**Background**

Trailer builders make heavy equipment trailers that one person has to move about a yard without a truck. They need a tracked electric trailer dolly that bolts to the trailer's front post, lifts the nose, drives and steers. They buy it complete and fit it themselves.

**Goals**
- Carry 1,000 kg of nose load. Lift it at least 400 mm under power, within 20 s.
- Draw its own tracks off the ground when something else holds the trailer.
- With that nose load, move an 8,000 kg trailer up a 2% slope at 0.08 m/s or more, on concrete, asphalt or rolled gravel.
- Turn at least 80 degrees each way under the trailer, and follow 15 degrees of pitch each way.
- Keep the load up if power fails or any loose-hanging line or cable is torn. Never run ahead downhill.
- Stand upright by itself until it is bolted on.

**Constraints**
- The post is 98 mm wide. M12 bolts cross it at 0, 50, 100 and 637 mm above its lowest hole, 50 mm ahead of its rear face. The lowest one goes through a loose foot, 40 mm high, that can be fitted last. When lowered, that hole is at most 450 mm above ground.
- Lowered, over everything: 800 mm long, 550 wide, 1,300 high. At most 160 kg without battery and oil.
- The trailer gives 12 V, up to 2,400 W. Its control box has the fuses, the stop button, two reversible main circuits and two small switched ones. The trailer's brake parks it.
- Outdoors, in rain and grit. About ten runs a day, each under three minutes.
- 250 a year, at a making cost of €6,000 or less.
- The maker is a medium-sized machinery firm with machining, sheet metal, welding, assembly and painting. Outside suppliers cast, forge, mould, form plastics, cut gears, heat-treat, plate and sell standard drive parts.

**Design reasoning**

**What the ground asks for**

I take 3% rolling resistance on gravel and 2% slope: 0.05 x 8,000 x 9.81 = 3.9 kN of pull. With a friction of 0.5, 1,000 kg of nose load and about 120 kg of dolly grip with 0.5 x 1,120 x 9.81 = 5.5 kN. So I aim for a rated pull just above the grip. That pull, with the column fully out, is also the rated bending case.

An electric gearmotor in each track would need about 3,450 / 9 = 380 : 1. The lift would need a third motor and a screw. Oil does both jobs. A 0.75 cm3 pump feeding a 125 cm3 orbital motor is already 167 : 1, and the same pump can feed a cylinder. I use two reversible 12 V pump units, one for each main circuit of the control box. The left one drives the left track. The right one drives the right track or, through two solenoid diverters on the small circuits, the cylinder. That saves a third power unit, which the cost aim asks for. The price is that the dolly cannot lift and drive properly at once.

**Two motors in 190 mm**

An orbital motor on each wheel's axis is simplest, but each body is 140 mm long. Back to back they need 280 mm, and I have 190 mm between the track plates. The dolly would grow from 495 to 585 mm wide, over the 550 limit. So the motors sit one behind the other, off the wheel's axis, each flanged to its own plate. A 17-tooth pinion drives a 34-tooth gear on the wheel hub, module 3.

At 100 bar a motor gives 125 cm3 x 100 bar / 2π = 199 N m. Doubled, at 82% efficiency, that is 325 N m a track. On the 111 mm pitch radius it pulls 2.9 kN, or 5.8 kN for both. The 53 degrees per second make 0.10 m/s. Steering comes from the difference between the tracks: 2.9 kN x 0.306 m = 0.89 kN m, against about 0.5 x 11 kN x 0.318 m / 4 = 0.44 kN m of scrub.

Pinion and gear are hobbed and case-hardened 16MnCr5. They run in grease in a milled aluminium case, where a needle bearing holds the pinion's outer end.

For the track, a moulded belt needs a large tool of its own for 500 belts a year. I take a bought duplex 10B chain and screw 38 rubber pads a side onto its attachment links. At relief pressure the chain sees 520 / 0.111 = 4.7 kN, about a tenth of its breaking load. A torn pad costs two screws. At 19,000 pads a year, a pad mould and a stamping die for the steel slats pay off.

The wheel and the idler run on taper roller bearings on fixed axles, and two road rollers carry the lower run. Every outer axle screw clamps plate, spacer, inner rings and sleeve against a collar, so the screw loads no rolling element. Jack screws push the idler back to tension the chain. Plates are laser-cut, and the outer one has windows to save mass. For 500 covers a year I choose vacuum-formed ASA, whose tool is cheap; it asks for sloped walls and round edges.

**A column that is pushed at its foot and pulled at its mouth**

The post fixes 100 mm between the mounting plates, so the column is a 100 x 100 x 5 tube. An 80 x 80 x 5 leg slides in it on eight acetal pads. Square tubes also stop rotation without a key.

A cylinder inside the leg would be neater. But I want the valve block bolted straight to the cylinder, so that no hose holds the load, and a 62 x 120 x 80 block does not go into a 70 mm bore. The cylinder's axis therefore stands 88 mm behind the leg's, under a sheet cover.

Its 40 mm bore gives 1,257 mm2 x 120 bar x 0.95 = 14.3 kN. Load and column need 10.3 kN. The pump's 2.45 L/min raises it at 32 mm/s. Even if the 25 mm rod ran the whole 1,204 mm between the pins at full lift, it would buckle only at 27.4 kN; the relief valve stops at 19 kN.

At full lift, 410 mm, the pad rows are 294 mm apart. The pull bends the leg with 5.8 kN x 636 mm = 3.69 kN m at the lower pads, and the cylinder's offset adds 0.9 kN m. On a section modulus of 32,900 mm3 that is 140 MPa, in S355. The lower pad takes 5.8 x 930 / 294 = 18 kN from the pull and 3.1 kN from the offset. Four 40 x 8 bars welded round the mouth back the tube's wall there. I estimate 140 to 180 MPa from the pull, still to be measured. Dry concrete can grip with 0.8 x 11 = 8.8 kN: 198 MPa in the leg and up to 275 at the mouth, 306 with the offset. If the roll joint asked for below adds 47 mm under the leg, the mouth gets up to 275 x 977 / 930 + 31 from the offset = 320 MPa. That sets the stroke: with 450 mm the pad rows would be 254 mm apart and the mouth would get 320 x 294 / 254 = 370 MPa, over yield. The rear bar has only 5 mm to the cylinder, so it cannot grow.

Under the leg a spindle gives the swivel: a thrust ball bearing for the weight, two lined bushes for side load. With all the load on one track its 50 mm journal carries 1,570 N m, or 128 MPa. Its head swings on a 25 mm cross pin for the pitch. Both joints are passive and end on welded stops. An end washer keeps the carrier on when it is drawn up.

**Oil that stays where it is**

Pilot checks in each manifold lock the oil when the pumps stop. Counterbalance valves, set to 170 bar, let it return only as fast as the pump feeds, so neither trailer nor load runs ahead while the track hoses are whole. The diverters are seated and leak-free, and steel pipes join the valve block to the cylinder's ends.

Four hoses leave the cover, make a slack loop behind the column for lift and swivel, and pass a hook on the leg before they reach the motors. They are DN6 and never bent under 45 mm radius. The motor leads end at two connectors on the column.

**Putting it together**

The carrier, pivot, motors and hubs go together first. The open chain, already carrying 37 of its 38 pads, is then laid round and closed. Leg, column, cylinder with valves, cover and power units follow in that order. Two red braces hold the column to the track plates. The trailer is bolted on by the upper three holes; then the braces are unbolted from the column, swing aside and free the lowest. Until then the braces' nuts stand between the mounting plates there, so the post's loose foot goes in last. For service, the rear cover is drawn back, lowered and taken off to the rear.

**Against the brief**

- Nose load of 1,000 kg: met by calculation with both tracks on the ground, 10.3 kN and some pad friction against 14. Missed when one track leaves the ground, which can happen on uneven ground because there is no roll joint; see the road rollers below.
- Lift: met, 410 mm in 13 s against 400 in 20.
- Drawing the tracks up: met, as the cylinder is double-acting. Its rod side pulls 766 mm2 x 120 bar x 0.95 = 8.7 kN, and even a dolly of 160 kg weighs only 1.6. The hanging carrier can swing and turn within its stops, so it needs a strap on the road until the braces have been tried on it. For them a longer lowest trailer bolt, M12 x 140, is to come in the box, though the model lacks it so far: 112 mm over the plates, 2 x 5 for the braces and 16 for washers and nut.
- 8,000 kg up 2%: 5.8 kN rated against 3.9; the grip is to be tested. With 340 kg of nose load grip falls to about 2.3 kN.
- Speed: met, 0.10 m/s where 0.08 is asked.
- Turn and pitch: met by the stops, 90 degrees for the 80, and 20 for the 15 along the tracks. Pitch is missed when the tracks are turned across the trailer, as the pitch pin turns with them; see the road rollers below. The hose loop's slack at full lift and full turn is to be tested.
- Load holding and no running ahead: designed in, to be tested. But a torn track hose frees its track, as the counterbalance valves stand ahead of the hoses. Each motor must get one on its own ports. Orbital motors creep, so parking does need the trailer's brake.
- Standing alone: met with the braces on, which tie the column over a footprint of 346 x 378 mm. Without them and off a trailer, the column falls to its stop and can tip the dolly. So a yellow sign, screwed onto each mounting plate beside the trailer bolts, says: braces on, or column slung, before the upper three trailer bolts come out; braces off before lifting or driving.
- Post: met, with 100 mm between the plates for its 98, and 65 mm behind the bolts for its 50. The lowest hole is 403 mm up with the column upright; 450 is allowed.
- Size: met, about 700 x 495 x 1,165 mm over the hoses, within 800 x 550 x 1,300.
- Mass: estimated at 120 to 140 kg, to be weighed.
- Power: not shown. I reckon 2,400 W with both pumps at 160 bar, which is the whole limit. The current there must be measured, and the relief valves set lower if it is over. The diverter coils add 36 W, but only for lifting, when the left pump should rest.
- Short runs let me use brushed motors and small tanks; their heating is to be tested, as are rain and grit. VG32 oil is thick near freezing and the pickups are narrow, so cold starts need a trial or thinner oil.
- Volume: the processes suit 250 a year.
- Cost: not costed, so the €6,000 stays open until parts and labour are added up. The shared pump, bought chain, laser-cut plates and formed covers serve it.

The weakest spot is a road roller. If one track leaves the ground under full load, 11 kN can fall on one roller. That exceeds the 9.5 kN static rating of its two bearings and brings its axle near yield. Kerbs are not for this dolly. A roll joint at the pitch pin, 15 degrees each way, must keep both tracks down, turned or not; a roller then gets 11 / 2 = 5.5 kN. It may take up the lowest hole's spare 47 mm of height. Its pin, bearings and stops, and the room for them, have still to be worked out.

The model that follows has neither the roll joint nor the motors' own counterbalance valves yet. Five things hold up its release:

1. Fit in the roll joint.
2. Try the braces on a hanging carrier.
3. Measure the mouth at 8.8 kN with the roll joint in.
4. Fit the counterbalance valves at the motors.
5. Work out the making cost.

design.py (build123d, millimetres) builds the pieces and their assembly, and ends with product, the parts list, where each made piece names the folder of its shop programs. Its other words: bodies: what moves as one, the first standing still; joins: how the copies of a body hold; joints: a tree, each at 0 in the pose drawn; stops: copies that meet at the end of a range; loops: pins that close a linkage; couples: gears, screws, belts and cables; rolls: how it runs on the floor; cables: drawn only; order: each copy with the way it comes from, and how far; show: about six seconds of the product at work; along: threaded on before the wire is fixed; yearly: how many are made in a year; spec: the ratings, loads, sizes and flows of such a product; drives: what moves each axis; tools: tool points with their payload. Part 1 of 4:

FILE: design.py
"""The front (the large end of the tracks) is -x and the left side is -y. Of a pair, copy 1 is the left one."""

import math

from build123d import *


LEFT, RIGHT = SIDES = (-1, 1)
X, Y, Z = Vector(1, 0, 0), Vector(0, 1, 0), Vector(0, 0, 1)
UP, DOWN = (Align.CENTER, Align.CENTER, Align.MIN), (Align.CENTER, Align.CENTER, Align.MAX)
FLIP = Rot(180, 0, 0)

# ---------------------------------------------------------------- standard sizes
COARSE = {4: 0.7, 5: 0.8, 6: 1, 8: 1.25, 10: 1.5, 12: 1.75}
G14, G14_PITCH, G38, G12, G12_PITCH = 13.2, 1.337, 16.7, 21, 1.814  # pipe threads G1/4, G3/8 and G1/2
HEX_HEAD = {6: (10, 4), 8: (13, 5.3), 10: (16, 6.4), 12: (18, 7.5)}  # across flats, height
CAP_HEAD = {4: (7, 4, 3), 5: (8.5, 5, 4), 6: (10, 6, 5), 8: (13, 8, 6)}  # diameter, height, key
BUTTON_HEAD = {5: (9.5, 2.75, 3), 8: (14, 4.4, 5)}
WASHER = {5: (5.3, 10, 1), 8: (8.4, 16, 1.6), 10: (10.5, 20, 2)}  # bore, diameter, thickness
SUNK_HEAD = {8: (17.9, 5), 10: (22.4, 6)}  # diameter, key
CIRCLIP = {20: (19, 1.2, 2.6, 4)}  # DIN 471: groove, thickness, back, lugs
E_CLIP = (3.2, 7, 0.6)  # DIN 6799: groove, outside, thickness
WHEEL_BEARING, CUP_WIDTH, CUP_BORE, CUP_ANGLE = (25, 47, 15), 11.5, 37.5, 16  # taper roller bearing 32005
ROLLER_BEARING, PINION_BEARING, BEARING_SEAL = (17, 40, 12), (35, 42, 12), (35, 47, 7)  # 6203, sealed; closed needle cup BK3512; DIN 3760
SEAT_GRIP, HUB_GRIP, CUP_GRIP = 0.012, 0.045, 0.03  # a roller's seats are M7, a hub's S7 for its turning cups, and a needle cup's in aluminium R7
END_WASHER_T = 4  # DIN 6340
SPLINE, SPLINE_TEETH = (21.6, 25.4, 6.35), 6  # SAE J499 6B, 1 inch: minor and major diameter, tooth width

# ---------------------------------------------------------------- track: a 10B-2 chain with a rubber pad screwed onto each outer link
PITCH, CHAIN_ROLLER, CHAIN_PIN, CHAIN_HEIGHT = 15.875, 10.16, 5.08, 14.73
CHAIN_ROW, CHAIN_INSIDE, CHAIN_LINK, CHAIN_WIDTH, CHAIN_PLATE = 8.295, 9.65, 13.28, 36.19, 1.6  # ISO 606
WHEEL_TEETH, IDLER_TEETH = 44, 24
GROUND_LINKS, IDLER_LINKS, TOP_LINKS, WHEEL_LINKS = 20, 11, 20, 25  # pitches in each part of the loop
SLAT_AT, TAB_WIDTH, TAB_REACH, TAB_HOLE, TAB_HOLE_AT = 10.3, 14.3, 31.5, 5.3, 24.2  # K1 attachments to ISO 606
SLAT, SLAT_CORNER, SLAT_SCREW = (22, 4, 66), 2, (5, 8)
JOINING_LINK, JOINING_PIN_END = 42, 19  # which link of the loop opens, and how far its pins reach inward
PAD_LENGTH, PAD_WIDTH, PAD_TREAD = 30.6, 88, 24  # the tread counts from the line of the pins
PAD_GROOVE, PAD_GROOVE_AT, PAD_SHOULDER = 2, 5.5, 8
SKIRT_LENGTH, SKIRT_DEPTH, SKIRT_TIP, SKIRT_SWEEP = 29, 5, 4, 20  # the last two: its thickness at the tip, and the radius that leads there
WHEEL_R, IDLER_R = (PITCH / 2 / math.sin(math.pi / teeth) for teeth in (WHEEL_TEETH, IDLER_TEETH))
WHEEL_TURN = 180 / WHEEL_TEETH
WHEEL = Vector(-178, PAD_TREAD + WHEEL_R * math.cos(math.radians(WHEEL_TURN)))  # centres are (x, z)
IDLER = Vector(WHEEL.X + (GROUND_LINKS + 0.5) * PITCH, PAD_TREAD + IDLER_R)
ROLLER_D, ROLLER_FLANGE, ROLLER_WIDTH, ROLLER_GAUGE = 56, 63, 48, 35  # the flanges hold the chain within 0.9 of its line
ROLLERS = [Vector(x, PAD_TREAD + (CHAIN_HEIGHT + ROLLER_D) / 2 + 0.05) for x in (-42, 54)]
TRACK_SLOPE = math.degrees(math.atan2(IDLER.Y - WHEEL.Y, IDLER.X - WHEEL.X))

# ---------------------------------------------------------------- carrier; depths count outward from a track plate's outer face
PLATE_IN, PLATE_T = 95, 10
PLATE_FRONT_R, PLATE_REAR_R, PLATE_NOSE_Z, PLATE_KEEL_Z, PLATE_RAMP = 140, 88, 58, 38, (-110, -75)
CHAIN_AT, AXLE_SPAN, OUTER_T = 48, 81, 5
OUTER = [(-202, 115, 22), (-52, 42, 30), (66, 42, 30), (182, 64, 20), (182, 106, 20), (48, 146, 30), (-202, 160, 22)]  # x, z, corner radius
OUTER_WINDOWS = [  # they leave a truss between the axles
    [(-152, 108, 6), (-64, 66, 10), (10, 132, 5), (-152, 141, 6)], [(-22, 58, 6), (15, 58, 6), (15, 116, 5), (-22, 83, 6)], [(62, 78, 6), (90, 78, 6), (90, 116, 6), (62, 124, 6)],
]
OUTER_FACE = AXLE_SPAN + OUTER_T
AXLE_SPIGOT, ROLLER_SPIGOT, CUT_PLAY = 20, 14, 0.3
SHOULDER_GAP, SEAT_SPARE = 0.5, 0.2  # an axle's outer shoulder stands clear of the plate, and a roller's second bearing of its seat's floor
HUB_COLLAR, ROLLER_COLLAR = (BEARING_SEAL[0], 12), 23  # an axle's collar and its spacer are as wide as each other
CUP_BACKS = (HUB_COLLAR[1] + WHEEL_BEARING[2], AXLE_SPAN - HUB_COLLAR[1] - WHEEL_BEARING[2])  # back to back, with a sleeve between the cones
ROLLER_AT = CHAIN_AT - ROLLER_WIDTH / 2
ROLLER_BEARINGS_AT = (ROLLER_AT, ROLLER_AT + ROLLER_WIDTH - ROLLER_BEARING[2])
HUB_FROM, HUB_PILOT, HUB_FLANGE, HUB_BORE, HUB_SCREW_R = 1.5, 56, 85, 41, 35.5
HUB_TO = AXLE_SPAN - HUB_FROM
WHEEL_SCREWS, WHEEL_PINS, WHEEL_PIN = 4, 2, (8, 35)  # both tooth counts divide by four, so the rows line up however the plates go on
SPROCKET_T, SPROCKET_GAP, TOOTH_TIP, TOOTH_RELIEF, RELIEF_ANGLE = 8, 8.6, 3.7, 2, 30  # row pitch and side relief to ISO 606
SPROCKET_AT, SPROCKET_STACK = CHAIN_AT - SPROCKET_GAP / 2 - SPROCKET_T, 2 * SPROCKET_T + SPROCKET_GAP
MODULE, GEAR_TEETH, PINION_TEETH, BACKLASH, GEAR_WIDTH = 3, 34, 17, 0.12, 19
PINION_AT, PINION_WIDTH, PINION_BOSS, PINION_JOURNAL, PINION_RECESS = 1, 20, (40, 7), 12, (26, 7)  # the recess takes the shaft's end screw
PINION_FLOAT, PINION_WASHER = 0.1, (8.4, 24, 2)  # the pinion finds its own place on the spline; ISO 7093
MOTOR_ANGLE, MOTOR_PORTS = {LEFT: 140, RIGHT: 23}, {LEFT: 90, RIGHT: 72}  # round the wheel, and where the ports face
GEAR_CENTRES = MODULE * (GEAR_TEETH + PINION_TEETH) / 2
MOTORS = {side: WHEEL + Vector(GEAR_CENTRES, 0).rotate(Axis.Z, MOTOR_ANGLE[side]) for side in SIDES}
GEAR_ROOM, PINION_ROOM, CASE_FLOOR, CASE_WALL, CASE_BOSS = 112, 61, 22, 3, 14
HUB_SEAL, CASE_DEPTH, CHAIN_ROOM = (HUB_FLANGE, 100, 6), SPROCKET_AT - 1, (102, 28)  # beyond that radius the case ends at that depth
CASE_BOSS_R, CASE_DOWEL, DOWEL_FIT = (GEAR_ROOM + CASE_BOSS + 1) / 2, (6, 20), 0.02  # reamed so much under in the plate, and over in the case
CASE_SCREWS = [place for way in SIDES for place in (X * GEAR_CENTRES + Vector(38, 0).rotate(Axis.Z, way * 50), Vector(CASE_BOSS_R, 0).rotate(Axis.Z, way * 135))]
CASE_DOWELS = [Vector(CASE_BOSS_R, 0).rotate(Axis.Z, way * 55) for way in SIDES]  # like the screws, from the line to the motor
MOTOR_PILOT, MOTOR_BOLT_R, MOTOR_FLANGE = 44.4, 82.55 / 2, 14  # SAE square flange
MOTOR_PORT_AT = [Vector(46, y, -42) for y in (-22, 22)]
TAKE_UP = (-2, 10)  # travel of the idler's axle
SLIDE_T, SLIDE_NOSE, SLIDE_BOLTS = 10, 20, [Vector(28, y) for y in (-27, 27)]
COLLAR_D, JACK_LUG, JACK_LUG_AT, JACK_AXIS = 36, (20, 16, 10), -36, 8
CROSSMEMBER, CROSSMEMBER_WALL, CROSSMEMBER_AT = (80, 40), 4, Vector(-28, 0, 100)
COVER_AT, COVER_DEPTH, COVER_WALL, COVER_DRAFT, COVER_EDGE = 93, 45, 2.5, 20, 10
COVER_FRONT_R, COVER_REAR_R, COVER_CENTRES, COVER_LIP = 101, 51, 319, (4, 7, 3)  # the step at the rim: width, height, edge radius
COVER_SCREWS = [Vector(0, 0), Vector(218, -27), Vector(218, 27)]
POSTS = [WHEEL + screw.rotate(Axis.Z, TRACK_SLOPE) for screw in COVER_SCREWS]
POST_LENGTH, POST_STUD, POST_HEX = COVER_AT + COVER_DEPTH - COVER_WALL - OUTER_FACE, 13.5, 24
GUARD_AT, GUARD_T, GUARD_BEND = Vector(-311, 62), 5, 6
GUARD_FLANGE, GUARD_REACH, GUARD_HEIGHT, GUARD_TIP, GUARD_ROOT = 43, 72, 75, 14, 14
GUARD_BOLTS = [Vector(29, z) for z in (18, 62)]

# ---------------------------------------------------------------- pitch pivot, swivel and leg; heights count up the column from the pitch pin
PIVOT_Z, LEAN, PITCH_SWING, SWIVEL_SWING, STROKE = 170, 4, 20, 90, 410
COLUMN = Location((0, 0, PIVOT_Z), (0, -LEAN, 0))
PIVOT_TUBE, PIVOT_LENGTH, PIVOT_BORE, PIVOT_PIN, PIVOT_FLANGE = 46, 182, 32, 25, 3.5
ARM_T, ARM_AT, ARM_HUB, ARM_REACH, ARM_TIP, ARM_DROOP = 10, 76, 31, 88, 9, 30  # the pitch stop's arms point back and down
ARM_TAPER = math.degrees(math.asin((ARM_HUB - ARM_TIP) / ARM_REACH))
PITCH_LUG, PITCH_LUG_AT = 20, 75  # a cube, so far along the arm's flank
SPINDLE_HEAD, SPINDLE_COLLAR, COLLAR_TO, SPINDLE_JOURNAL = 60, 58, 98, 50
THRUST_Z, THRUST = 192, (30, 47, 11)
SECTOR_Z, SECTOR_T, SECTOR_HUB, STOP_LUG_FROM = 87.5, 10, 36, 87
HOUSING_FROM, HOUSING_TO, HOUSING_FLANGE, HOUSING_SPIGOT, SWIVEL_BUSH = 102, 211, 106, 66, (50, 55, 30)
LEG, LEG_WALL, LEG_FROM, LEG_TO, LEG_SCREW_Z = 80, 5, 112, 950, 156
WEAR_PAD, SEAM_GROOVE, PAD_PIN, PAD_PIN_AT, PAD_PIN_IN = (60, 36, 3.5), (14, 1.5), 6, 19, 2.5
MOUTH_PAD_Z, LEG_PAD_Z = 226, 930  # one row in the column's mouth, one on the leg's top: 294 apart at full lift
PAD_SHIM_T = 1.2  # chosen from 0.1 to 2.5 for each column, to leave 0.3 of play a side whatever the two tubes measure
LEG_CAP_T, LEG_CAP_SUNK, LEG_CAP_HOLE = 5, 6, 48  # backs the upper pads; the spindle's washer passes through it
LUG_T = 10
LUG = [(-30, 118, 3), (44, 118, 10), (56, 106, 10), (108, 106, 8), (108, 140, 8), (76, 168, 10), (-30, 168, 3)]  # x, z, corner radius
STAY, STAY_T, STAY_SCREWS = (-30, 5, 113, 200), 5, [Vector(x, z) for x in (-21, -4) for z in (127, 156)]
HOOK_Z, HOOK_BAR, HOOK_DEPTH, HOOK_BEND, HOOK_FRONT, HOOK_REAR = 187.5, (3, 25), 25, 7, -97, 12
HOOK_GAP_AT, HOOK_GAP, HOOK_SLOT, HOOK_SLOT_ANGLE = -40, 5, 20, 38  # the bar's ends meet there, and a slanting slot lets the hoses in

# ---------------------------------------------------------------- column
TUBE, TUBE_WALL, TUBE_CORNER, TUBE_FROM, TUBE_TO, CAP_T = 100, 5, 8, 206, 955, 3
MOUTH_BAR, MOUTH_BAR_HOLE = (40, 8), 8  # welded round the mouth, behind the lower pads and under the hoses
MOUNT_T, MOUNT_FRONT, MOUNT_REAR, MOUNT_HEIGHT = 6, -142, -37, 760
MOUNT_HOLE, MOUNT_HOLES = 13, [Vector(-123, z) for z in (233, 283, 333, 870)]  # for the trailer's M12 bolts
LIFTING_SLOT, LIFTING_SLOT_AT = (65, 30), Vector(-81, 920)
SIGN, SIGN_AT, SIGN_SCREWS = (62, 90, 2), Vector(-76, 310), (-38, 38)  # beside the trailer's bolts, and below the tanks
CYLINDER_AT = 88  # leaves the barrel clear of the mouth's rear bar when the loaded leg bends
CYLINDER_PIN, TOP_PIN, ROD_PIN = 20, Vector(CYLINDER_AT, 925), Vector(CYLINDER_AT, 131)
CYLINDER_TUBE, CYLINDER_BORE, CYLINDER_ROD, PISTON_AT, PISTON_LENGTH = 50, 40, 25, 62, 32
FEED_PIPE, FEED_PIPE_Y, CAP_PORT_Z, ROD_PIPE_BENDS = 10, 36, -53, (-440, -560)  # heights count from the top pin
ROD_ELBOW, ROD_ELBOW_RISE, ROD_BOSS = Vector(55, 0, -700), 24, 10  # behind the barrel, under the shroud's hem
EAR_T, EAR_FRONT, EAR_REAR, EAR_HEIGHT = 10, -32, 112, 52
SHROUD_T, SHROUD_BEND, SHROUD_FROM, SHROUD_TO = 1.2, 2, 253, 889
SHROUD_FRONT, SHROUD_JOGGLE, SHROUD_REAR, SHROUD_HALF = 25, (56, 74), 179, 64
SHROUD_SEAM = 155  # the channel is too deep for the brake, so its right side is welded on and ground flush
SHROUD_SCREWS = [Vector(35, z) for z in (290, 574, 858)]
CONNECTOR, CONNECTOR_AT, CONNECTOR_POLES, CONNECTOR_SCREWS = (64, 47, 19), Vector(0, 762), (-12, 12), (-4, 22)  # on the tube's open side
VALVE_BLOCK, VALVE_AT, VALVE_ROWS = (62, 120, 80), Vector(145, 0, 654), {RIGHT: -16, LEFT: 16}  # a row for each feed pipe
VALVE_PAD, RAM_SEAL = (10, 112, 56), (10, 1.5)  # on the cylinder
LEFT_OUT, LEFT_IN, RIGHT_OUT, RIGHT_IN = VALVE_PORTS = (-48, -16, 16, 48)
HOLDING_VALVE, HOLDING_PORTS, SWIVEL_BODY = (54, 26, 60), (LEFT_OUT, RIGHT_IN), 13  # one stands on each outer pair of ports
THROUGH_Z, PUMP_Z, LIFT_Z = 58, 34, 17  # the galleries' heights
VALVE_SCREWS, VALVE_SCREW_SUNK = [Vector(0, side * y, z) for y, z in ((48, 7), (32, 46)) for side in SIDES], 6.5
PEG_AT, PEG_D, PEG_LENGTH, PEG_HOLE_AT = Vector(-10, 324), 20, 90, 79
BRACE_HOLES, BRACE_WIDTH, BRACE_T, BRACE_END, BRACE_FLAT, BRACE_BEND, BRACE_LEAN = 152, 28, 5, 18, 28, 10, 21.5
BRACE_JOGGLE = PLATE_IN - BRACE_T - TUBE / 2 - MOUNT_T
BRACE_WAY = Z.rotate(Axis.Y, BRACE_LEAN)
BRACE_TOP = (COLUMN * Pos(MOUNT_HOLES[0].X, 0, MOUNT_HOLES[0].Y)).position
BRACE_FOOT = BRACE_TOP - BRACE_WAY * BRACE_HOLES
BRACE_SWING = {LEFT: (-9.5, 122), RIGHT: (-65.5, 219.5)}  # back and forward, until each lies on something
LOCK_TURNS, NUT_AWAY = 16, 50

# ---------------------------------------------------------------- power units; sizes count from the middle of the manifold's underside
UNIT_AT = Vector(-75, 167, 656)
ANGLE, ANGLE_WALL, ANGLE_LENGTH, ANGLE_HOLE_Y, ANGLE_HOLES_Z = 40, 5, 120, 77, (14, 106)
BRACKET_T, BRACKET = 12, [(58, 0, 2), (213, 0, 4), (213, 40, 6), (96, 127, 6), (58, 127, 2)]
MANIFOLD_H, MANIFOLD_R, MANIFOLD_FOOT, MANIFOLD_FACE, MANIFOLD_HALF, MANIFOLD_BASE = 40, 46, -54, 44, 38, 6
MANIFOLD_NECK = (78, 5)  # round, under the motor
BRACKET_X = UNIT_AT.X + MANIFOLD_FOOT
FOOT_SCREWS = [Vector(y, 18) for y in (-28.5, 28.5)]
GALLERY, PORT_Y, FEED_Y, RELIEF_Y = Vector(21, 0, 21), 25, 11, 28
CHECK_BORE, SPOOL, SPOOL_BORE_HALF, SPOOL_PLAY = 12, 10, 6.5, 0.012  # the piston is ground, and the short bore between the checks honed
BASE = [(MANIFOLD_FOOT, MANIFOLD_HALF, 0), (-29, 53, 10), (50, 51, 8), (62, 0, 120)]
SEAL_AT, SEAL, SEAL_GROOVE, LID_OPENING = Vector(8, 0), (90, 2.5), (3.4, 1.9), 84
PORT_SEAL, COUPLER_SEAL, SMALL_GROOVE = (5, 1.5), (20, 1.5), (2, 1.15)  # between pump and manifold
DRAIN, DRAIN_X = 2.5, 36  # from the pilot piston, through a check valve and a dip tube into the oil
DRAIN_OVERRUN = 2  # its full diameter goes so far into the piston's bore
LID_SCREWS = [SEAL_AT + Vector(57, 0).rotate(Axis.Z, turn) for turn in (50, 125, -125, -50)]
PUMP_MOTOR_D, PUMP_MOTOR_H, PUMP_MOTOR_CAP, PUMP_MOTOR_PILOT, STUD_X, TIE_BOLT_Y, TIE_BOLT_SUNK = 76, 115, 5, 40, 25, 30, 2.5
PUMP, PUMP_SCREWS, PICKUP_X = (54, 38, 45), [Vector(8, y) for y in (-13, 13)], (-15, 15)
COUPLER, COUPLER_Z, PUMP_SPIGOT, SPIGOT_PLAY = (16, 24), 8, (17, 4), 0.03  # pump and motor are centred on one bore
TANK_AT, TANK_D, TANK_WALL, TANK_SHELL, TANK_BOTTOM, TANK_CORNER = Vector(20, 0), 130, 1.5, {LEFT: 143, RIGHT: 248}, 14, 5
LID_R, LID_T, GASKET_T, GASKET_FITTED, FLANGE_T = 70, 10, 2, 1.7, 3
TANK_SCREWS = [TANK_AT + Vector(76, 0).rotate(Axis.Z, turn) for turn in (40, 130, -130, -40)]
TANK_TOP = LID_T + GASKET_FITTED + FLANGE_T
FILLER_Z, FILLER_X, FILLER_TOP = -34, 126, 9
PICKUP_D, PICKUP_WALL, PICKUP_PITCH, PICKUP_IN, PICKUP_SHORT_BY = 10, 2, 1, 8, 30  # threaded M10x1 at both ends
PICKUP_LENGTH = {side: TANK_SHELL[side] - PICKUP_SHORT_BY for side in SIDES}

# ---------------------------------------------------------------- hoses
HOSE_D, HOSE_END, ELBOW_DROP, LONG_REACH, SHORT_REACH = 14.5, 38, 54, 46, 26  # a hose end counts from the tip of the nose that it seats on
NOSE, NUT_GRIP, ADAPTER_BODY = 10, 8, 7  # G1/4 with a 60 degree cone, ISO 8434-6
MOTOR_ELBOW_OUT = Vector(12 + NOSE, 0, 23)
CLAMP_BAR, CLAMP_HOSES, CLAMP_BOLTS = (96, 11, 15), (-28.5, -12.5, 12.5, 28.5), (-41.5, 0, 41.5)
CLAMP_POSTS, CLAMP_TILTS, CLAMP_SPACER, CLAMP_SQUEEZE = [Vector(125, z) for z in (727, 506)], (20, 30), 15, 0.4


# ================================================================ shared features
def at(point, along=Z, toward=None):
    """A place whose z points along, and whose x points toward."""
    return Location(Plane(origin=Vector(point), x_dir=toward, z_dir=along))


def plain(point, along, d, depth):
    return {"kind": "plain", "at": Vector(point), "along": Vector(along), "d": d, "depth": depth}


def reamed(point, along, d, depth):
    return plain(point, along, d, depth) | {"kind": "reamed"}


def sunk(point, along, screw, depth):
    return plain(point, along, screw + 1, depth) | {"kind": "sunk", "head": SUNK_HEAD[screw][0]}


def lead_in(point, along, wide, narrow):
    """A 30 degree cone that takes a seal from one diameter down to the next."""
    return plain(point, along, wide, (wide - narrow) / 2 / math.tan(math.radians(30))) | {"kind": "cone", "to": narrow}


def tapped(point, along, d, depth, drilled=None, pitch=None):
    """A thread of that depth in a core hole of the drilled depth; a through hole if that is left out."""
    pitch = pitch or COARSE[d]
    return plain(point, along, d, depth) | {"kind": "tapped", "pitch": pitch, "core": round(d - pitch - 0.04 * (d != 8), 1), "drilled": drilled}


def drill(holes):
    """Cuts a table of holes into the part that is being built."""
    for hole in holes:
        with Locations(at(hole["at"], hole["along"])):
            if hole["kind"] == "cone":
                Cone(hole["d"] / 2, hole["to"] / 2, hole["depth"], align=UP, mode=Mode.SUBTRACT)
            else:
                Cylinder(hole["d"] / 2, hole["depth"], align=UP, mode=Mode.SUBTRACT)
            if hole.get("drilled"):
                Cylinder(hole["core"] / 2, hole["drilled"], align=UP, mode=Mode.SUBTRACT)
            if hole["kind"] == "sunk":
                Cone(hole["head"] / 2, 0, hole["head"] / 2, align=UP, mode=Mode.SUBTRACT)


def lathe_outline(outside, inside=(), edge=0.5):
    """The corners (r, z) of a stepped piece. Steps are (diameter, from, to); each outer edge gets a lead-in chamfer."""
    core = [(d / 2, z) for d, *ends in inside for z in ends] or [(0, outside[0][1]), (0, outside[-1][2])]
    corners = [Vector(d / 2, z) for d, *ends in outside for z in ends] + [Vector(r, z) for r, z in reversed(core)]
    outline = []
    for before, corner, after in zip(corners[-1:] + corners, corners, corners[1:] + corners[:1]):
        into, out = corner - before, after - corner
        if corner.X > 0 and into.cross(out).Z > 0 and min(into.length, out.length) > 2 * edge:
            outline += [corner - into.normalized() * edge, corner + out.normalized() * edge]
        else:
            outline.append(corner)
    return [(p.X, p.Y) for p in outline]


def stepped(outside, inside=(), edge=0.5, blends=()):
    """The half section of a stepped piece, to revolve about z. Blends (diameter, z, radius) round its inside corners."""
    with BuildSketch(Plane.XZ) as section:
        Polygon(*lathe_outline(outside, inside, edge), align=None)
        for d, z, radius in blends:
            fillet(section.vertices().sort_by_distance((d / 2, z, 0))[0], radius)
    return section.sketch


def circlip_groove(shaft, z):
    """Groove (diameter, from, to) for the circlip whose underside lies at z."""
    return CIRCLIP[shaft][0], z - 0.05, z + CIRCLIP[shaft][1] + 0.05


def cut_groove(d, start, end):
    with BuildSketch(Plane.XZ) as section:
        with Locations((d / 2, start)):
            Rectangle(d, end - start, align=(Align.MIN, Align.MIN))
    revolve(section.sketch, mode=Mode.SUBTRACT)


def rounded(corners):
    """A polygon from corners (x, y, radius)."""
    with BuildSketch() as shape:
        Polygon(*[corner[:2] for corner in corners], align=None)
        for x, y, radius in corners:
            if radius:
                fillet(shape.vertices().sort_by_distance((x, y, 0))[0], radius)
    return shape.sketch


def soften(sketch, radius):
    """Rounds the inside corners of the sketch that is being built, for the cutter."""
    face = sketch.face()
    inner = [v for v in sketch.vertices() if sum(face.is_inside(Vector(v) + Vector(0.2, 0).rotate(Axis.Z, turn)) for turn in range(5, 360, 10)) > 19]
    fillet(inner, radius)


def teardrop(big, big_r, small, small_r):
    """Two circles and their tangents."""
    along = (small - big).normalized()
    turn = math.degrees(math.acos((big_r - small_r) / (small - big).length))
    up, down = along.rotate(Axis.Z, turn), along.rotate(Axis.Z, -turn)
    with BuildSketch() as shape:
        with BuildLine():
            ThreePointArc(big + up * big_r, big - along * big_r, big + down * big_r)
            Line(big + down * big_r, small + down * small_r)
            ThreePointArc(small + down * small_r, small + along * small_r, small + up * small_r)
            Line(small + up * small_r, big + up * big_r)
        make_face()
    return shape.sketch


def folded(line, thickness, radius, plane=Plane.XY):
    """The section of bent sheet about its centre line, with that inside radius."""
    with BuildSketch(plane) as section:
        with BuildLine():
            FilletPolyline(*line, radius=radius + thickness / 2)
        trace(line_width=thickness)
    return section.sketch


def box_section(width, height, wall, radius):
    with BuildSketch() as section:
        RectangleRounded(width, height, radius)
        RectangleRounded(width - 2 * wall, height - 2 * wall, radius - wall, mode=Mode.SUBTRACT)
    return section.sketch


def hexagon(flats, z=0):
    with BuildSketch(Plane.XY.offset(z)) as shape:
        RegularPolygon(flats / 2, 6, major_radius=False)
    return shape.sketch


def tooth_gaps(teeth, z):
    """The gaps of an involute spur gear, 20 degrees, with a tooth on +x."""
    pitch_r, pressure = MODULE * teeth / 2, math.radians(20)
    base_r, root_r, tip_r = pitch_r * math.cos(pressure), pitch_r - 1.25 * MODULE, pitch_r + 1.3 * MODULE

    def flank(r, way):
        roll = math.acos(min(base_r / r, 1))
        half = (math.pi * MODULE / 2 + BACKLASH) / (2 * pitch_r) + math.tan(roll) - roll - math.tan(pressure) + pressure
        return Vector(r, 0).rotate(Axis.Z, way * math.degrees(half))

    start_r = max(base_r, root_r + 0.3)
    radii = [start_r + (tip_r - start_r) * (k / 5) ** 1.5 for k in range(6)]
    with BuildSketch() as gap:
        with BuildLine():
            for way in (-1, 1):
                Spline([flank(r, way) for r in radii])
            Polyline(flank(start_r, -1), flank(root_r, -1), flank(root_r, 1), flank(start_r, 1))
            Line(flank(tip_r, -1), flank(tip_r, 1))
        make_face()
    with BuildSketch(Plane.XY.offset(z)) as gaps:
        with PolarLocations(0, teeth, 180 / teeth):
            add(gap.sketch)
    return gaps.sketch


HUB_SCREWS = [Vector(HUB_SCREW_R, 0).rotate(Axis.Z, 360 * k / WHEEL_SCREWS) for k in range(WHEEL_SCREWS)]
HUB_PINS = [Vector(HUB_SCREW_R, 0).rotate(Axis.Z, 45 + 360 * k / WHEEL_PINS) for k in range(WHEEL_PINS)]


def sprocket(teeth, radius):
    """A plate wheel to ISO 606, with a roller's seat on +x."""
    seat_r, flank_r, half = 0.505 * CHAIN_ROLLER, 0.12 * CHAIN_ROLLER * (teeth + 2), 70 - 45 / teeth
    with BuildSketch() as gap:
        with BuildLine():
            seat = CenterArc((0, 0), seat_r, 180 - half, 2 * half)
            sweep_angle = math.degrees(0.7 * CHAIN_ROLLER / flank_r)
            flanks = JernArc(seat @ 0, -(seat % 0), flank_r, sweep_angle), JernArc(seat @ 1, seat % 1, flank_r, -sweep_angle)
            Line(flanks[0] @ 1, flanks[1] @ 1)
        make_face()
    with BuildSketch() as wheel:
        Circle(radius + TOOTH_TIP)
        with PolarLocations(radius, teeth):
            add(gap.sketch, mode=Mode.SUBTRACT)
        Circle((HUB_PILOT + CUT_PLAY) / 2, mode=Mode.SUBTRACT)
        with Locations(HUB_SCREWS):
            Circle(4.25, mode=Mode.SUBTRACT)
    return wheel.sketch


def side_relief(radius):
    """The sections that come off both faces of a sprocket's teeth, so that they lead the chain in."""
    tip, run = radius + TOOTH_TIP + 1, TOOTH_RELIEF / math.tan(math.radians(RELIEF_ANGLE)) + 1
    with BuildSketch(Plane.XZ) as relief:
        for face, way in ((0, 1), (SPROCKET_T, -1)):
            Polygon(*[(tip - run, face), (tip, face), (tip, face + way * run * math.tan(math.radians(RELIEF_ANGLE)))][::way], align=None)
    return relief.sketch


# ================================================================ carrier
def motor_bolts(side):
    return [MOTORS[side] + Vector(MOTOR_BOLT_R, 0).rotate(Axis.Z, MOTOR_PORTS[side] + turn) for turn in (45, 135, 225, 315)]


def on_case(side, points):
    return [WHEEL + point.rotate(Axis.Z, MOTOR_ANGLE[side]) for point in points]


def track_plate_holes(side):
    """The machined holes, all from the outer face: the top of the left plate, the underside of the right one."""
    face, along = Z * (PLATE_T if side == LEFT else 0), Z * side
    threads = [IDLER + bolt for bolt in SLIDE_BOLTS] + [GUARD_AT + bolt for bolt in GUARD_BOLTS]
    return [
        reamed(face + MOTORS[side], along, MOTOR_PILOT + 0.1, PLATE_T),
        reamed(face + WHEEL, along, AXLE_SPIGOT, PLATE_T),
        *[reamed(face + dowel, along, CASE_DOWEL[0] - DOWEL_FIT, PLATE_T) for dowel in on_case(side, CASE_DOWELS)],
        *[sunk(face + bolt, along, 10, PLATE_T) for bolt in motor_bolts(side)],
        *[tapped(face + thread, along, 8, PLATE_T) for thread in threads],
        *[tapped(face + screw, along, 5, PLATE_T) for screw in on_case(side, CASE_SCREWS)],
        tapped(face + Vector(BRACE_FOOT.X, BRACE_FOOT.Z), along, 10, PLATE_T),
    ]


PIVOT_HOLE = {side: [reamed((0, PIVOT_Z, PLATE_T), -Z, d, PLATE_T)] for side, d in zip(SIDES, (PIVOT_PIN, AXLE_SPIGOT))}


def axle_openings():
    with BuildSketch() as openings:
        with Locations(ROLLERS):
            Circle((ROLLER_SPIGOT + CUT_PLAY) / 2)
        with Locations(IDLER + X * sum(TAKE_UP) / 2):
            SlotCenterToCenter(TAKE_UP[1] - TAKE_UP[0], AXLE_SPIGOT + CUT_PLAY)
    return openings.sketch


def track_plate_blank():
    front, rear = WHEEL.X - PLATE_FRONT_R, IDLER.X + PLATE_REAR_R
    with BuildSketch() as blank:
        add(teardrop(WHEEL, PLATE_FRONT_R, IDLER, PLATE_REAR_R))
        with Locations(WHEEL):
            Rectangle(PLATE_FRONT_R, WHEEL.Y, align=(Align.MAX, Align.MAX))
        keel = [(PLATE_RAMP[0], PLATE_NOSE_Z), (PLATE_RAMP[1], PLATE_KEEL_Z)]
        Polygon((front, -20), (rear, -20), (rear, PLATE_KEEL_Z), *keel[::-1], (front, PLATE_NOSE_Z), align=None, mode=Mode.SUBTRACT)
        fillet(blank.vertices().filter_by_position(Axis.Y, PLATE_KEEL_Z - 1, PLATE_NOSE_Z + 1), 25)
        add(axle_openings(), mode=Mode.SUBTRACT)
    return blank.sketch


def track_plate(side):
    with BuildPart() as plate:
        extrude(track_plate_blank(), PLATE_T, dir=Z)
        drill(track_plate_holes(side) + PIVOT_HOLE[side])
    return plate.part


def make_left_track_plate():
    return track_plate(LEFT)


def make_right_track_plate():
    return track_plate(RIGHT)


CROSSMEMBER_VENT = [plain((0, -CROSSMEMBER[1] / 2, 0), Y, 5, CROSSMEMBER_WALL)]


def make_crossmember():
    with BuildPart() as member:
        extrude(box_section(*CROSSMEMBER, CROSSMEMBER_WALL, 2 * CROSSMEMBER_WALL), PLATE_IN, both=True)
        drill(CROSSMEMBER_VENT)
    return member.part


JACK_THREAD = [tapped((0, JACK_AXIS, JACK_LUG[2]), -Z, 8, JACK_LUG[2])]


def jack_lug_blank():
    half, high = JACK_LUG[0] / 2, JACK_LUG[1]
    return rounded([(-half, 0, 0), (half, 0, 0), (half, high, 5), (-half, high, 5)])


def make_jack_lug():
    with BuildPart() as lug:
        extrude(jack_lug_blank(), JACK_LUG[2])
        drill(JACK_THREAD)
    return lug.part


def make_outer_plate():
    with BuildPart() as plate:
        with BuildSketch():
            add(rounded(OUTER))
            add(axle_openings(), mode=Mode.SUBTRACT)
            add([rounded(window) for window in OUTER_WINDOWS], mode=Mode.SUBTRACT)
            for centre, d in [(WHEEL, AXLE_SPIGOT + CUT_PLAY), *[(post, 11) for post in POSTS[1:]]]:
                with Locations(centre):
                    Circle(d / 2, mode=Mode.SUBTRACT)
        extrude(amount=OUTER_T)
    return plate.part


# Each outer screw clamps the plate, a spacer, both inner rings and the sleeve between them against the axle's collar: no ball or roller feels it.
# An M10's 27 kN press the idler's slot with 140 MPa, and an M8's 17 kN a roller's plate with 140.
AXLE_ENDS, AXLE_SHOULDER = (1 - PLATE_T, OUTER_FACE - 0.5), AXLE_SPAN - SHOULDER_GAP  # short of the plates' faces
TRACK_AXLE = [(AXLE_SPIGOT - 0.04, AXLE_ENDS[0], 0), (HUB_COLLAR[0], 0, HUB_COLLAR[1]), (WHEEL_BEARING[0] - 0.01, HUB_COLLAR[1], AXLE_SHOULDER), (AXLE_SPIGOT - 0.04, AXLE_SHOULDER, AXLE_ENDS[1])]
TRACK_AXLE_HOLES = [tapped(Z * end, Z * way, 10, 21, 26) for end, way in zip(AXLE_ENDS, (1, -1))]
ROLLER_AXLE = [(ROLLER_SPIGOT - 0.04, AXLE_ENDS[0], 0), (ROLLER_COLLAR, 0, ROLLER_AT), (ROLLER_BEARING[0] - 0.01, ROLLER_AT, AXLE_SHOULDER), (ROLLER_SPIGOT - 0.04, AXLE_SHOULDER, AXLE_ENDS[1])]
ROLLER_AXLE_HOLES = [tapped(Z * end, Z * way, 8, 18, 22) for end, way in zip(AXLE_ENDS, (1, -1))]


def make_track_axle():
    with BuildPart() as axle:
        revolve(stepped(TRACK_AXLE))
        drill(TRACK_AXLE_HOLES)
    return axle.part


def make_roller_axle():
    with BuildPart() as axle:
        revolve(stepped(ROLLER_AXLE))
        drill(ROLLER_AXLE_HOLES)
    return axle.part


def ring_steps(outside, bore, length):
    return [(outside, 0, length)], [(bore, 0, length)]


SLEEVE_EDGE = 0.3
AXLE_SPACER = ring_steps(HUB_COLLAR[0], WHEEL_BEARING[0] + 0.1, HUB_COLLAR[1])
HUB_SLEEVE = ring_steps(31, WHEEL_BEARING[0] + 0.2, CUP_BACKS[1] - CUP_BACKS[0])  # faced to suit its hub, for 0.05 of end play with the screw tight
ROLLER_SPACER = ring_steps(ROLLER_COLLAR, ROLLER_BEARING[0] + 0.2, AXLE_SPAN - ROLLER_AT - ROLLER_WIDTH)
ROLLER_SLEEVE = ring_steps(ROLLER_COLLAR, ROLLER_BEARING[0] + 0.2, ROLLER_WIDTH - 2 * ROLLER_BEARING[2])
JACK_COLLAR = ring_steps(COLLAR_D, 10.5, SLIDE_T)


def make_axle_spacer():
    with BuildPart() as spacer:
        revolve(stepped(*AXLE_SPACER))
    return spacer.part


def make_roller_spacer():
    with BuildPart() as spacer:
        revolve(stepped(*ROLLER_SPACER, SLEEVE_EDGE))
    return spacer.part


def make_hub_sleeve():
    with BuildPart() as sleeve:
        revolve(stepped(*HUB_SLEEVE, SLEEVE_EDGE))
    return sleeve.part


def make_roller_sleeve():
    with BuildPart() as sleeve:
        revolve(stepped(*ROLLER_SLEEVE, SLEEVE_EDGE))
    return sleeve.part


def make_jack_collar():
    with BuildPart() as collar:
        revolve(stepped(*JACK_COLLAR))
    return collar.part


def make_slide_plate():
    with BuildPart() as slide:
        with BuildSketch():
            add(rounded([(-SLIDE_NOSE, -16, 10), (8, -42, 12), (46, -42, 12), (46, 42, 12), (8, 42, 12), (-SLIDE_NOSE, 16, 10)]))
            Circle(5.25, mode=Mode.SUBTRACT)
            with Locations([bolt - X * sum(TAKE_UP) / 2 for bolt in SLIDE_BOLTS]):
                SlotCenterToCenter(TAKE_UP[1] - TAKE_UP[0], 10, mode=Mode.SUBTRACT)
        extrude(amount=SLIDE_T)
    return slide.part


HUB_SEAT, ROLLER_SEAT = WHEEL_BEARING[1] - HUB_GRIP, ROLLER_BEARING[1] - SEAT_GRIP
IDLER_HUB_INSIDE = [(HUB_SEAT, HUB_FROM, CUP_BACKS[0]), (HUB_BORE, *CUP_BACKS), (HUB_SEAT, CUP_BACKS[1], HUB_TO)]  # each seat takes a cup and a seal
GEAR_RECESS = (76, HUB_FROM, HUB_FROM + BEARING_SEAL[2])  # in place of a seal: that bearing runs in the gears' grease
GEAR_HUB_INSIDE = [GEAR_RECESS, (HUB_SEAT, GEAR_RECESS[2], CUP_BACKS[0]), *IDLER_HUB_INSIDE[1:]]
GEAR_HUB = [(MODULE * (GEAR_TEETH + 2), HUB_FROM, HUB_FROM + GEAR_WIDTH), (HUB_FLANGE, HUB_FROM + GEAR_WIDTH, SPROCKET_AT), (HUB_PILOT, SPROCKET_AT, HUB_TO)]
GEAR_HUB_BLEND = (HUB_FLANGE, HUB_FROM + GEAR_WIDTH, 1)
IDLER_FLANGE_T = 12
IDLER_HUB = [(HUB_PILOT, HUB_FROM, SPROCKET_AT - IDLER_FLANGE_T), (HUB_FLANGE, SPROCKET_AT - IDLER_FLANGE_T, SPROCKET_AT), (HUB_PILOT, SPROCKET_AT, HUB_TO)]
GEAR_HUB_HOLES = [tapped(screw + Z * SPROCKET_AT, -Z, 8, 19, 23) for screw in HUB_SCREWS]
WHEEL_PIN_HOLE = WHEEL_PIN[1] - SPROCKET_STACK + 1.6
GEAR_HUB_HOLES += [plain(pin + Z * SPROCKET_AT, -Z, WHEEL_PIN[0], WHEEL_PIN_HOLE) for pin in HUB_PINS]
IDLER_HUB_HOLES = [tapped(screw + Z * SPROCKET_AT, -Z, 8, IDLER_FLANGE_T) for screw in HUB_SCREWS]


def make_gear_hub():
    """At relief pressure the teeth push with 10.9 kN; with the chain's pull and the ground the inner bearing takes 15 kN of its static 32.5."""
    with BuildPart() as hub:
        revolve(stepped(GEAR_HUB, GEAR_HUB_INSIDE, blends=[GEAR_HUB_BLEND]))
        extrude(tooth_gaps(GEAR_TEETH, HUB_FROM), GEAR_WIDTH, dir=Z, mode=Mode.SUBTRACT)
        drill(GEAR_HUB_HOLES)
        with Locations([at(pin + Z * (SPROCKET_AT - WHEEL_PIN_HOLE), -Z) for pin in HUB_PINS]):  # the drill's point
            Cone(WHEEL_PIN[0] / 2, 0, 0.3 * WHEEL_PIN[0], align=UP, mode=Mode.SUBTRACT)
    return hub.part


def make_idler_hub():
    with BuildPart() as hub:
        revolve(stepped(IDLER_HUB, IDLER_HUB_INSIDE))
        drill(IDLER_HUB_HOLES)
    return hub.part


PINION_END = PINION_WIDTH + PINION_JOURNAL
PINION_SEAT = PINION_END - PINION_RECESS[1]
PINION = (
    [(PINION_BOSS[0], -PINION_BOSS[1], 0), (MODULE * (PINION_TEETH + 2), 0, PINION_WIDTH), (PINION_BEARING[0] - 0.01, PINION_WIDTH, PINION_END)],
    [(SPLINE[0], -PINION_BOSS[1], PINION_SEAT), (PINION_RECESS[0], PINION_SEAT, PINION_END)],
)
PINION_BLENDS = [(PINION_BOSS[0], 0, 0.5), (PINION_BEARING[0] - 0.01, PINION_WIDTH, 0.5)]


def spline_teeth(z=0, play=0):
    """The six straight-sided teeth as one star, which meets the minor diameter between them."""
    with BuildSketch(Plane.XY.offset(z)) as star:
        with PolarLocations(0, SPLINE_TEETH // 2, angular_range=180):
            Rectangle(SPLINE[1] - 2 * play, SPLINE[2] - play)
    return star.sketch


def make_pinion():
    """Runs between the motor's shaft and a needle bearing in the gear case, which take about half of the tooth force each.
    The rim over the spline is 8.6, or 1.28 tooth depths."""
    with BuildPart() as pinion:
        revolve(stepped(*PINION, blends=PINION_BLENDS))
        extrude(tooth_gaps(PINION_TEETH, 0), PINION_WIDTH, dir=Z, mode=Mode.SUBTRACT)
        extrude(spline_teeth(), PINION_END, both=True, mode=Mode.SUBTRACT)
    return pinion.part


def gear_case_outline():
    with BuildSketch() as outline:
        add(teardrop(Vector(0, 0), GEAR_ROOM / 2 + CASE_WALL, X * GEAR_CENTRES, PINION_ROOM / 2 + CASE_WALL))
        with Locations(CASE_SCREWS + CASE_DOWELS):
            Circle(CASE_BOSS / 2)
        soften(outline, 7)
    return outline.sketch


CASE_ROOMS = [plain((0, 0, 0), Z, GEAR_ROOM, CASE_FLOOR), plain(X * GEAR_CENTRES, Z, PINION_ROOM, CASE_FLOOR)]
CASE_SEATS = [reamed((x, 0, CASE_DEPTH), -Z, d, CASE_DEPTH - CASE_FLOOR) for x, d in ((0, HUB_SEAL[1]), (GEAR_CENTRES, PINION_BEARING[1] - CUP_GRIP))]
CASE_HOLES = [plain(screw + Z * CASE_DEPTH, -Z, d, depth) for screw in CASE_SCREWS for d, depth in ((9.5, CASE_DEPTH - CASE_FLOOR), (5.5, CASE_DEPTH))]
CASE_HOLES += [reamed(dowel + Z * CASE_DEPTH, -Z, CASE_DOWEL[0] + DOWEL_FIT, CASE_DEPTH) for dowel in CASE_DOWELS]
CASE_HOLES += [lead_in(seat["at"], -Z, seat["d"] + 0.8, seat["d"]) for seat in CASE_SEATS]


def make_gear_case():
    """Shuts both gears in against the track plate, on flange sealant, and is packed with NLGI 0 gear grease.
    Two dowels hold the pinion's bearing in line with the motor"""
    with BuildPart() as case:
        extrude(gear_case_outline(), CASE_DEPTH, dir=Z)
        with BuildSketch(Plane.XY.offset(CHAIN_ROOM[1])):
            Circle(2 * GEAR_CENTRES)
            Circle(CHAIN_ROOM[0], mode=Mode.SUBTRACT)
        extrude(amount=CASE_DEPTH, mode=Mode.SUBTRACT)
        drill(CASE_ROOMS + CASE_SEATS + CASE_HOLES)
    return case.part


def spoke_windows():
    with BuildSketch() as windows:
        Circle(WHEEL_R - 16)
        Circle(HUB_FLANGE / 2 + 3, mode=Mode.SUBTRACT)
        with PolarLocations(WHEEL_R / 2, WHEEL_SCREWS):
            Rectangle(WHEEL_R, 18, mode=Mode.SUBTRACT)
        fillet(windows.vertices(), 8)
    return windows.sketch


def drive_sprocket_blank():
    with BuildSketch() as blank:
        add(sprocket(WHEEL_TEETH, WHEEL_R))
        add(spoke_windows(), mode=Mode.SUBTRACT)
    return blank.sketch


SPROCKET_PIN_HOLES = [plain(pin + Z * SPROCKET_T, -Z, WHEEL_PIN[0], SPROCKET_T) for pin in HUB_PINS]


def make_drive_sprocket():
    with BuildPart() as wheel:
        extrude(drive_sprocket_blank(), SPROCKET_T, dir=Z)
        revolve(side_relief(WHEEL_R), mode=Mode.SUBTRACT)
        drill(SPROCKET_PIN_HOLES)
    return wheel.part


def make_idler_sprocket():
    with BuildPart() as wheel:
        extrude(sprocket(IDLER_TEETH, IDLER_R), SPROCKET_T, dir=Z)
        revolve(side_relief(IDLER_R), mode=Mode.SUBTRACT)
    return wheel.part


def make_sprocket_spacer():
    with BuildPart() as spacer:
        with BuildSketch():
            Circle(HUB_FLANGE / 2 + 3)
            Circle((HUB_PILOT + CUT_PLAY) / 2, mode=Mode.SUBTRACT)
            with Locations(HUB_SCREWS + HUB_PINS):
                Circle(4.25, mode=Mode.SUBTRACT)
        extrude(amount=SPROCKET_GAP)
    return spacer.part


ROLLER_RIM, ROLLER_FLOOR = (ROLLER_WIDTH - ROLLER_GAUGE) / 2, ROLLER_WIDTH - ROLLER_BEARING[2] - SEAT_SPARE
ROAD_ROLLER = (
    [(ROLLER_FLANGE, 0, ROLLER_RIM), (ROLLER_D, ROLLER_RIM, ROLLER_WIDTH - ROLLER_RIM), (ROLLER_FLANGE, ROLLER_WIDTH - ROLLER_RIM, ROLLER_WIDTH)],
    [(ROLLER_SEAT, 0, ROLLER_BEARING[2]), (35, ROLLER_BEARING[2], ROLLER_FLOOR), (ROLLER_SEAT, ROLLER_FLOOR, ROLLER_WIDTH)],
)
ROLLER_BLENDS = [(ROLLER_D, z, 0.5) for z in (ROLLER_RIM, ROLLER_WIDTH - ROLLER_RIM)]


def make_road_roller():
    with BuildPart() as roller:
        revolve(stepped(*ROAD_ROLLER, blends=ROLLER_BLENDS))
    return roller.part


# On a link, x runs along the chain, y outward from its pins, and z across the track toward the outside.
SLAT_PLANE = Plane(Y * SLAT_AT, x_dir=Z, z_dir=Y)
SLAT_HOLES = [Vector(0, SLAT_AT, way * TAB_HOLE_AT) for way in SIDES]
SLAT_THREADS = [tapped(hole, Y, SLAT_SCREW[0], SLAT[1]) for hole in SLAT_HOLES]


def slat_outline():
    with BuildSketch(SLAT_PLANE) as outline:
        RectangleRounded(SLAT[2], SLAT[0], SLAT_CORNER)
    return outline.sketch


def make_slat():
    with BuildPart() as slat:
        extrude(slat_outline(), SLAT[1], dir=Y)
        drill(SLAT_THREADS)
    return slat.part

def make_track_pad():
    """Vulcanised onto its loose slat. The outer end is rounded like a tyre, and sweeps in as a skirt that hides the chain."""
    end, inner = PAD_WIDTH / 2, SLAT[2] / 2
    with BuildPart() as pad:
        with BuildSketch(Plane.XY.offset(-end)) as section:
            half = [(SKIRT_LENGTH / 2, -SKIRT_DEPTH), (PAD_LENGTH / 2, SLAT_AT), (PAD_LENGTH / 2, PAD_TREAD)]
            Polygon(*half, *[(-x, y) for x, y in half[::-1]], align=None)
            chamfer(section.vertices().group_by(Axis.Y)[-1], 1)
            with Locations((PAD_GROOVE_AT, PAD_TREAD)):
                Rectangle(PAD_GROOVE, 2 * PAD_GROOVE, mode=Mode.SUBTRACT)
        extrude(amount=PAD_WIDTH)
        with BuildSketch(Plane.YZ):
            with BuildLine():
                FilletPolyline((PAD_TREAD, -end), (PAD_TREAD, end), (SLAT_AT, end), radius=PAD_SHOULDER)
                RadiusArc((SLAT_AT, end), (-SKIRT_DEPTH, inner + SKIRT_TIP), -SKIRT_SWEEP)
                Polyline((-SKIRT_DEPTH, inner + SKIRT_TIP), (-SKIRT_DEPTH, inner), (SLAT_AT, inner), (SLAT_AT, -end), (PAD_TREAD, -end))
            make_face()
        extrude(amount=PAD_LENGTH, both=True, mode=Mode.INTERSECT)
        extrude(slat_outline(), SLAT[1], dir=Y, mode=Mode.SUBTRACT)  # the slat lies in the rubber
        drill([plain(hole, Y, *SLAT_SCREW) for hole in SLAT_HOLES])  # the mould's pins keep the threads clear, and leave room for the screws' tips
    return pad.part


def cover_form(inset=0, skirt=0):
    """The solid form of a track cover, smaller all round by inset, and drawn on below its rim by skirt."""
    slope = math.radians(COVER_DRAFT)
    grow = skirt * math.tan(slope) - inset / math.cos(slope)
    with BuildPart() as form:
        for wider, high, edge in (COVER_LIP, (0, COVER_DEPTH, COVER_EDGE)):
            with BuildSketch(Plane.XY.offset(-skirt)):
                add(teardrop(Vector(0, 0), COVER_FRONT_R + wider + grow, X * COVER_CENTRES, COVER_REAR_R + wider + grow))
            extrude(amount=high - inset + skirt, taper=COVER_DRAFT)
            fillet(form.faces().sort_by(Axis.Z)[-1].edges(), edge - inset)
    return form.part


COVER_HOLES = [plain(screw + Z * COVER_DEPTH, -Z, 9, COVER_WALL) for screw in COVER_SCREWS]


def make_track_cover():
    with BuildPart() as cover:
        add(cover_form())
        add(cover_form(COVER_WALL, 1), mode=Mode.SUBTRACT)
        drill(COVER_HOLES)
    return cover.part


POST_HEAD, POST_RELIEF, POST_BLEND = 8, (7.7, -3.6, 0), 0.8  # the relief's diameter and radius are DIN 76's
COVER_POST = [(10, -POST_STUD, POST_RELIEF[1]), POST_RELIEF, (POST_HEX + 4, 0, POST_HEAD), (16, POST_HEAD, POST_LENGTH)]
POST_BLENDS = [(POST_RELIEF[0], z, POST_BLEND) for z in POST_RELIEF[1:]] + [(COVER_POST[-1][0], POST_HEAD, POST_BLEND)]
COVER_POST_HOLE = [tapped(Z * POST_LENGTH, -Z, 8, 13, 17)]


def make_cover_post():
    """The post on a wheel's axle is that axle's outer screw, so it is quenched and tempered like a 10.9 bolt."""
    with BuildPart() as post:
        revolve(stepped(COVER_POST, edge=1, blends=POST_BLENDS))
        extrude(hexagon(POST_HEX, -POST_STUD), POST_STUD + POST_LENGTH, mode=Mode.INTERSECT)
        drill(COVER_POST_HOLE)
    return post.part


def guard_line(side):
    mid = GUARD_T / 2
    return [(GUARD_FLANGE, -side * mid), (mid, -side * mid), (mid, -side * GUARD_REACH)]


def guard_holes(side):
    return [plain((bolt.X, 0, bolt.Y), -Y * side, 9, GUARD_T) for bolt in GUARD_BOLTS]


def hose_guard(side):
    """An angle whose flange lies on the track plate, y = 0, and whose pointed leg reaches toward the middle."""
    with BuildPart() as guard:
        extrude(folded(guard_line(side), GUARD_T, GUARD_BEND), GUARD_HEIGHT, dir=Z)
        with BuildSketch(Plane.YZ):
            Polygon((-side * GUARD_ROOT, GUARD_HEIGHT), (-side * GUARD_REACH, GUARD_TIP), (-side * GUARD_REACH, GUARD_HEIGHT), align=None)
        extrude(amount=GUARD_T, dir=X, mode=Mode.SUBTRACT)
        drill(guard_holes(side))
    return guard.part


def make_left_hose_guard():
    return hose_guard(LEFT)


def make_right_hose_guard():
    return hose_guard(RIGHT)


BRACE_LINE = [(-BRACE_END, BRACE_T / 2), (BRACE_FLAT, BRACE_T / 2), (BRACE_HOLES - BRACE_FLAT, BRACE_JOGGLE + BRACE_T / 2), (BRACE_HOLES + BRACE_END, BRACE_JOGGLE + BRACE_T / 2)]
BRACE_PIVOT, BRACE_CORNER = 12, 2
BRACE_HOLE_TABLE = [plain((0, 0, 0), Z, BRACE_PIVOT + 0.5, BRACE_T), plain((BRACE_HOLES, 0, BRACE_JOGGLE), Z, MOUNT_HOLE, BRACE_T)]


def make_brace():
    with BuildPart() as brace:
        extrude(folded(BRACE_LINE, BRACE_T, BRACE_BEND, Plane.XZ), BRACE_WIDTH / 2, both=True)
        ends = brace.edges().filter_by(Axis.Z).group_by(Axis.X)
        fillet(ends[0] + ends[-1], BRACE_CORNER)
        drill(BRACE_HOLE_TABLE)
    return brace.part


# ================================================================ pivot, swivel and leg
def pin_steps(d, span):
    """A pin through two lugs that span so far outside, and its two circlip grooves."""
    seat = span / 2 + 0.5
    return [(d - 0.08, -seat - 4, seat + 4)], [circlip_groove(d, -seat - CIRCLIP[d][1]), circlip_groove(d, seat)]


PIVOT_PIN_END = PLATE_IN + PLATE_T - 0.5  # a screw draws the shoulder against the right plate; the left end's thread is for a puller
PIVOT_PIN_STEPS = [(PIVOT_PIN - 0.05, -PIVOT_PIN_END, PLATE_IN), (AXLE_SPIGOT - 0.04, PLATE_IN, PIVOT_PIN_END)]
PIVOT_PIN_HOLES = [tapped(Z * way * PIVOT_PIN_END, -Z * way, 10, 21, 26) for way in (-1, 1)]
TOP_SPAN, ROD_SPAN = TUBE + 2 * EAR_T, LEG + 2 * LUG_T


def grooved_pin(d, span):
    body, grooves = pin_steps(d, span)
    with BuildPart() as pin:
        revolve(stepped(body, edge=1))
        for groove in grooves:
            cut_groove(*groove)
    return pin.part


def make_pivot_pin():
    with BuildPart() as pin:
        revolve(stepped(PIVOT_PIN_STEPS))
        drill(PIVOT_PIN_HOLES)
    return pin.part


def make_top_pin():
    return grooved_pin(CYLINDER_PIN, TOP_SPAN)


def make_rod_pin():
    return grooved_pin(CYLINDER_PIN, ROD_SPAN)


PIVOT_TUBE_BORE = [reamed(Z * PIVOT_LENGTH / 2, -Z, PIVOT_BORE, PIVOT_LENGTH)]


def make_pivot_tube():
    with BuildPart() as tube:
        Cylinder(PIVOT_TUBE / 2, PIVOT_LENGTH)
        drill(PIVOT_TUBE_BORE)
    return tube.part


def make_stop_arm():
    with BuildPart() as arm:
        with BuildSketch():
            add(teardrop(Vector(0, 0), ARM_HUB, X * ARM_REACH, ARM_TIP))
            Circle((PIVOT_TUBE + CUT_PLAY) / 2, mode=Mode.SUBTRACT)
        extrude(amount=ARM_T)
    return arm.part


def make_stop_lug():
    with BuildPart() as lug:
        Box(PITCH_LUG, PITCH_LUG, PITCH_LUG, align=UP)
    return lug.part


SPINDLE_TO = HOUSING_TO + 0.3  # the end washer seats here, and leaves the housing free
SPINDLE = [
    (1.4 * SPINDLE_HEAD, -SPINDLE_HEAD / 2, SPINDLE_HEAD / 2), (SPINDLE_COLLAR, SPINDLE_HEAD / 2, COLLAR_TO),
    (SPINDLE_JOURNAL - 0.04, COLLAR_TO, THRUST_Z), (THRUST[0] + 0.01, THRUST_Z, THRUST_Z + 6), (THRUST[0] - 0.04, THRUST_Z + 6, SPINDLE_TO),
]
SPINDLE_BLENDS = [(SPINDLE_COLLAR, SPINDLE_HEAD / 2, 5), (SPINDLE_JOURNAL - 0.04, COLLAR_TO, 3)]
SPINDLE_THREAD = [tapped(Z * SPINDLE_TO, -Z, 12, 24, 30)]
SPINDLE_EYE = [plain(Y * SPINDLE_HEAD / 2, -Y, PIVOT_TUBE + CUT_PLAY, SPINDLE_HEAD)]


def make_spindle():
    """One piece with its square head, through which the pivot tube passes: no weld carries the roll moment.
    With the whole load on one track (1570 N m) the journal bears 128 MPa, and 225 in its blend."""
    with BuildPart() as spindle:
        revolve(stepped(SPINDLE, blends=SPINDLE_BLENDS))
        Box(SPINDLE_HEAD, SPINDLE_HEAD, 2 * SPINDLE_TO, mode=Mode.INTERSECT)
        drill(SPINDLE_THREAD + SPINDLE_EYE)
    return spindle.part


def stop_outline(hub_r, wing_r, way):
    """A hub with one wing, toward +x or -x. Two such wings leave the swivel its swing."""
    half = 90 - SWIVEL_SWING / 2
    edges = [Vector(2 * way * wing_r, 0).rotate(Axis.Z, turn) for turn in (-half, half)]
    with BuildSketch() as shape:
        Polygon((0, 0), *edges, align=None)
        Circle(wing_r, mode=Mode.INTERSECT)
        Circle(hub_r)
    return shape.sketch


def make_stop_sector():
    with BuildPart() as sector:
        with BuildSketch():
            add(stop_outline(SECTOR_HUB, HOUSING_FLANGE / 2, 1))
            Circle((SPINDLE_COLLAR + CUT_PLAY) / 2, mode=Mode.SUBTRACT)
        extrude(amount=SECTOR_T)
    return sector.part


THRUST_TO, BUSH_BORE_TO = THRUST_Z + THRUST[2], THRUST_Z + 3
SWIVEL_HOUSING = (
    [(HOUSING_FLANGE, STOP_LUG_FROM, LEG_FROM), (HOUSING_SPIGOT, LEG_FROM, HOUSING_TO)],
    [(2 * SECTOR_HUB + 2, STOP_LUG_FROM, HOUSING_FROM), (SWIVEL_BUSH[1], HOUSING_FROM, BUSH_BORE_TO), (THRUST[1] + 1, BUSH_BORE_TO, THRUST_TO), (THRUST[0] + 2, THRUST_TO, HOUSING_TO)],
)
SWIVEL_BUSH_Z = (HOUSING_FROM + 1, THRUST_Z - SWIVEL_BUSH[2] - 1)
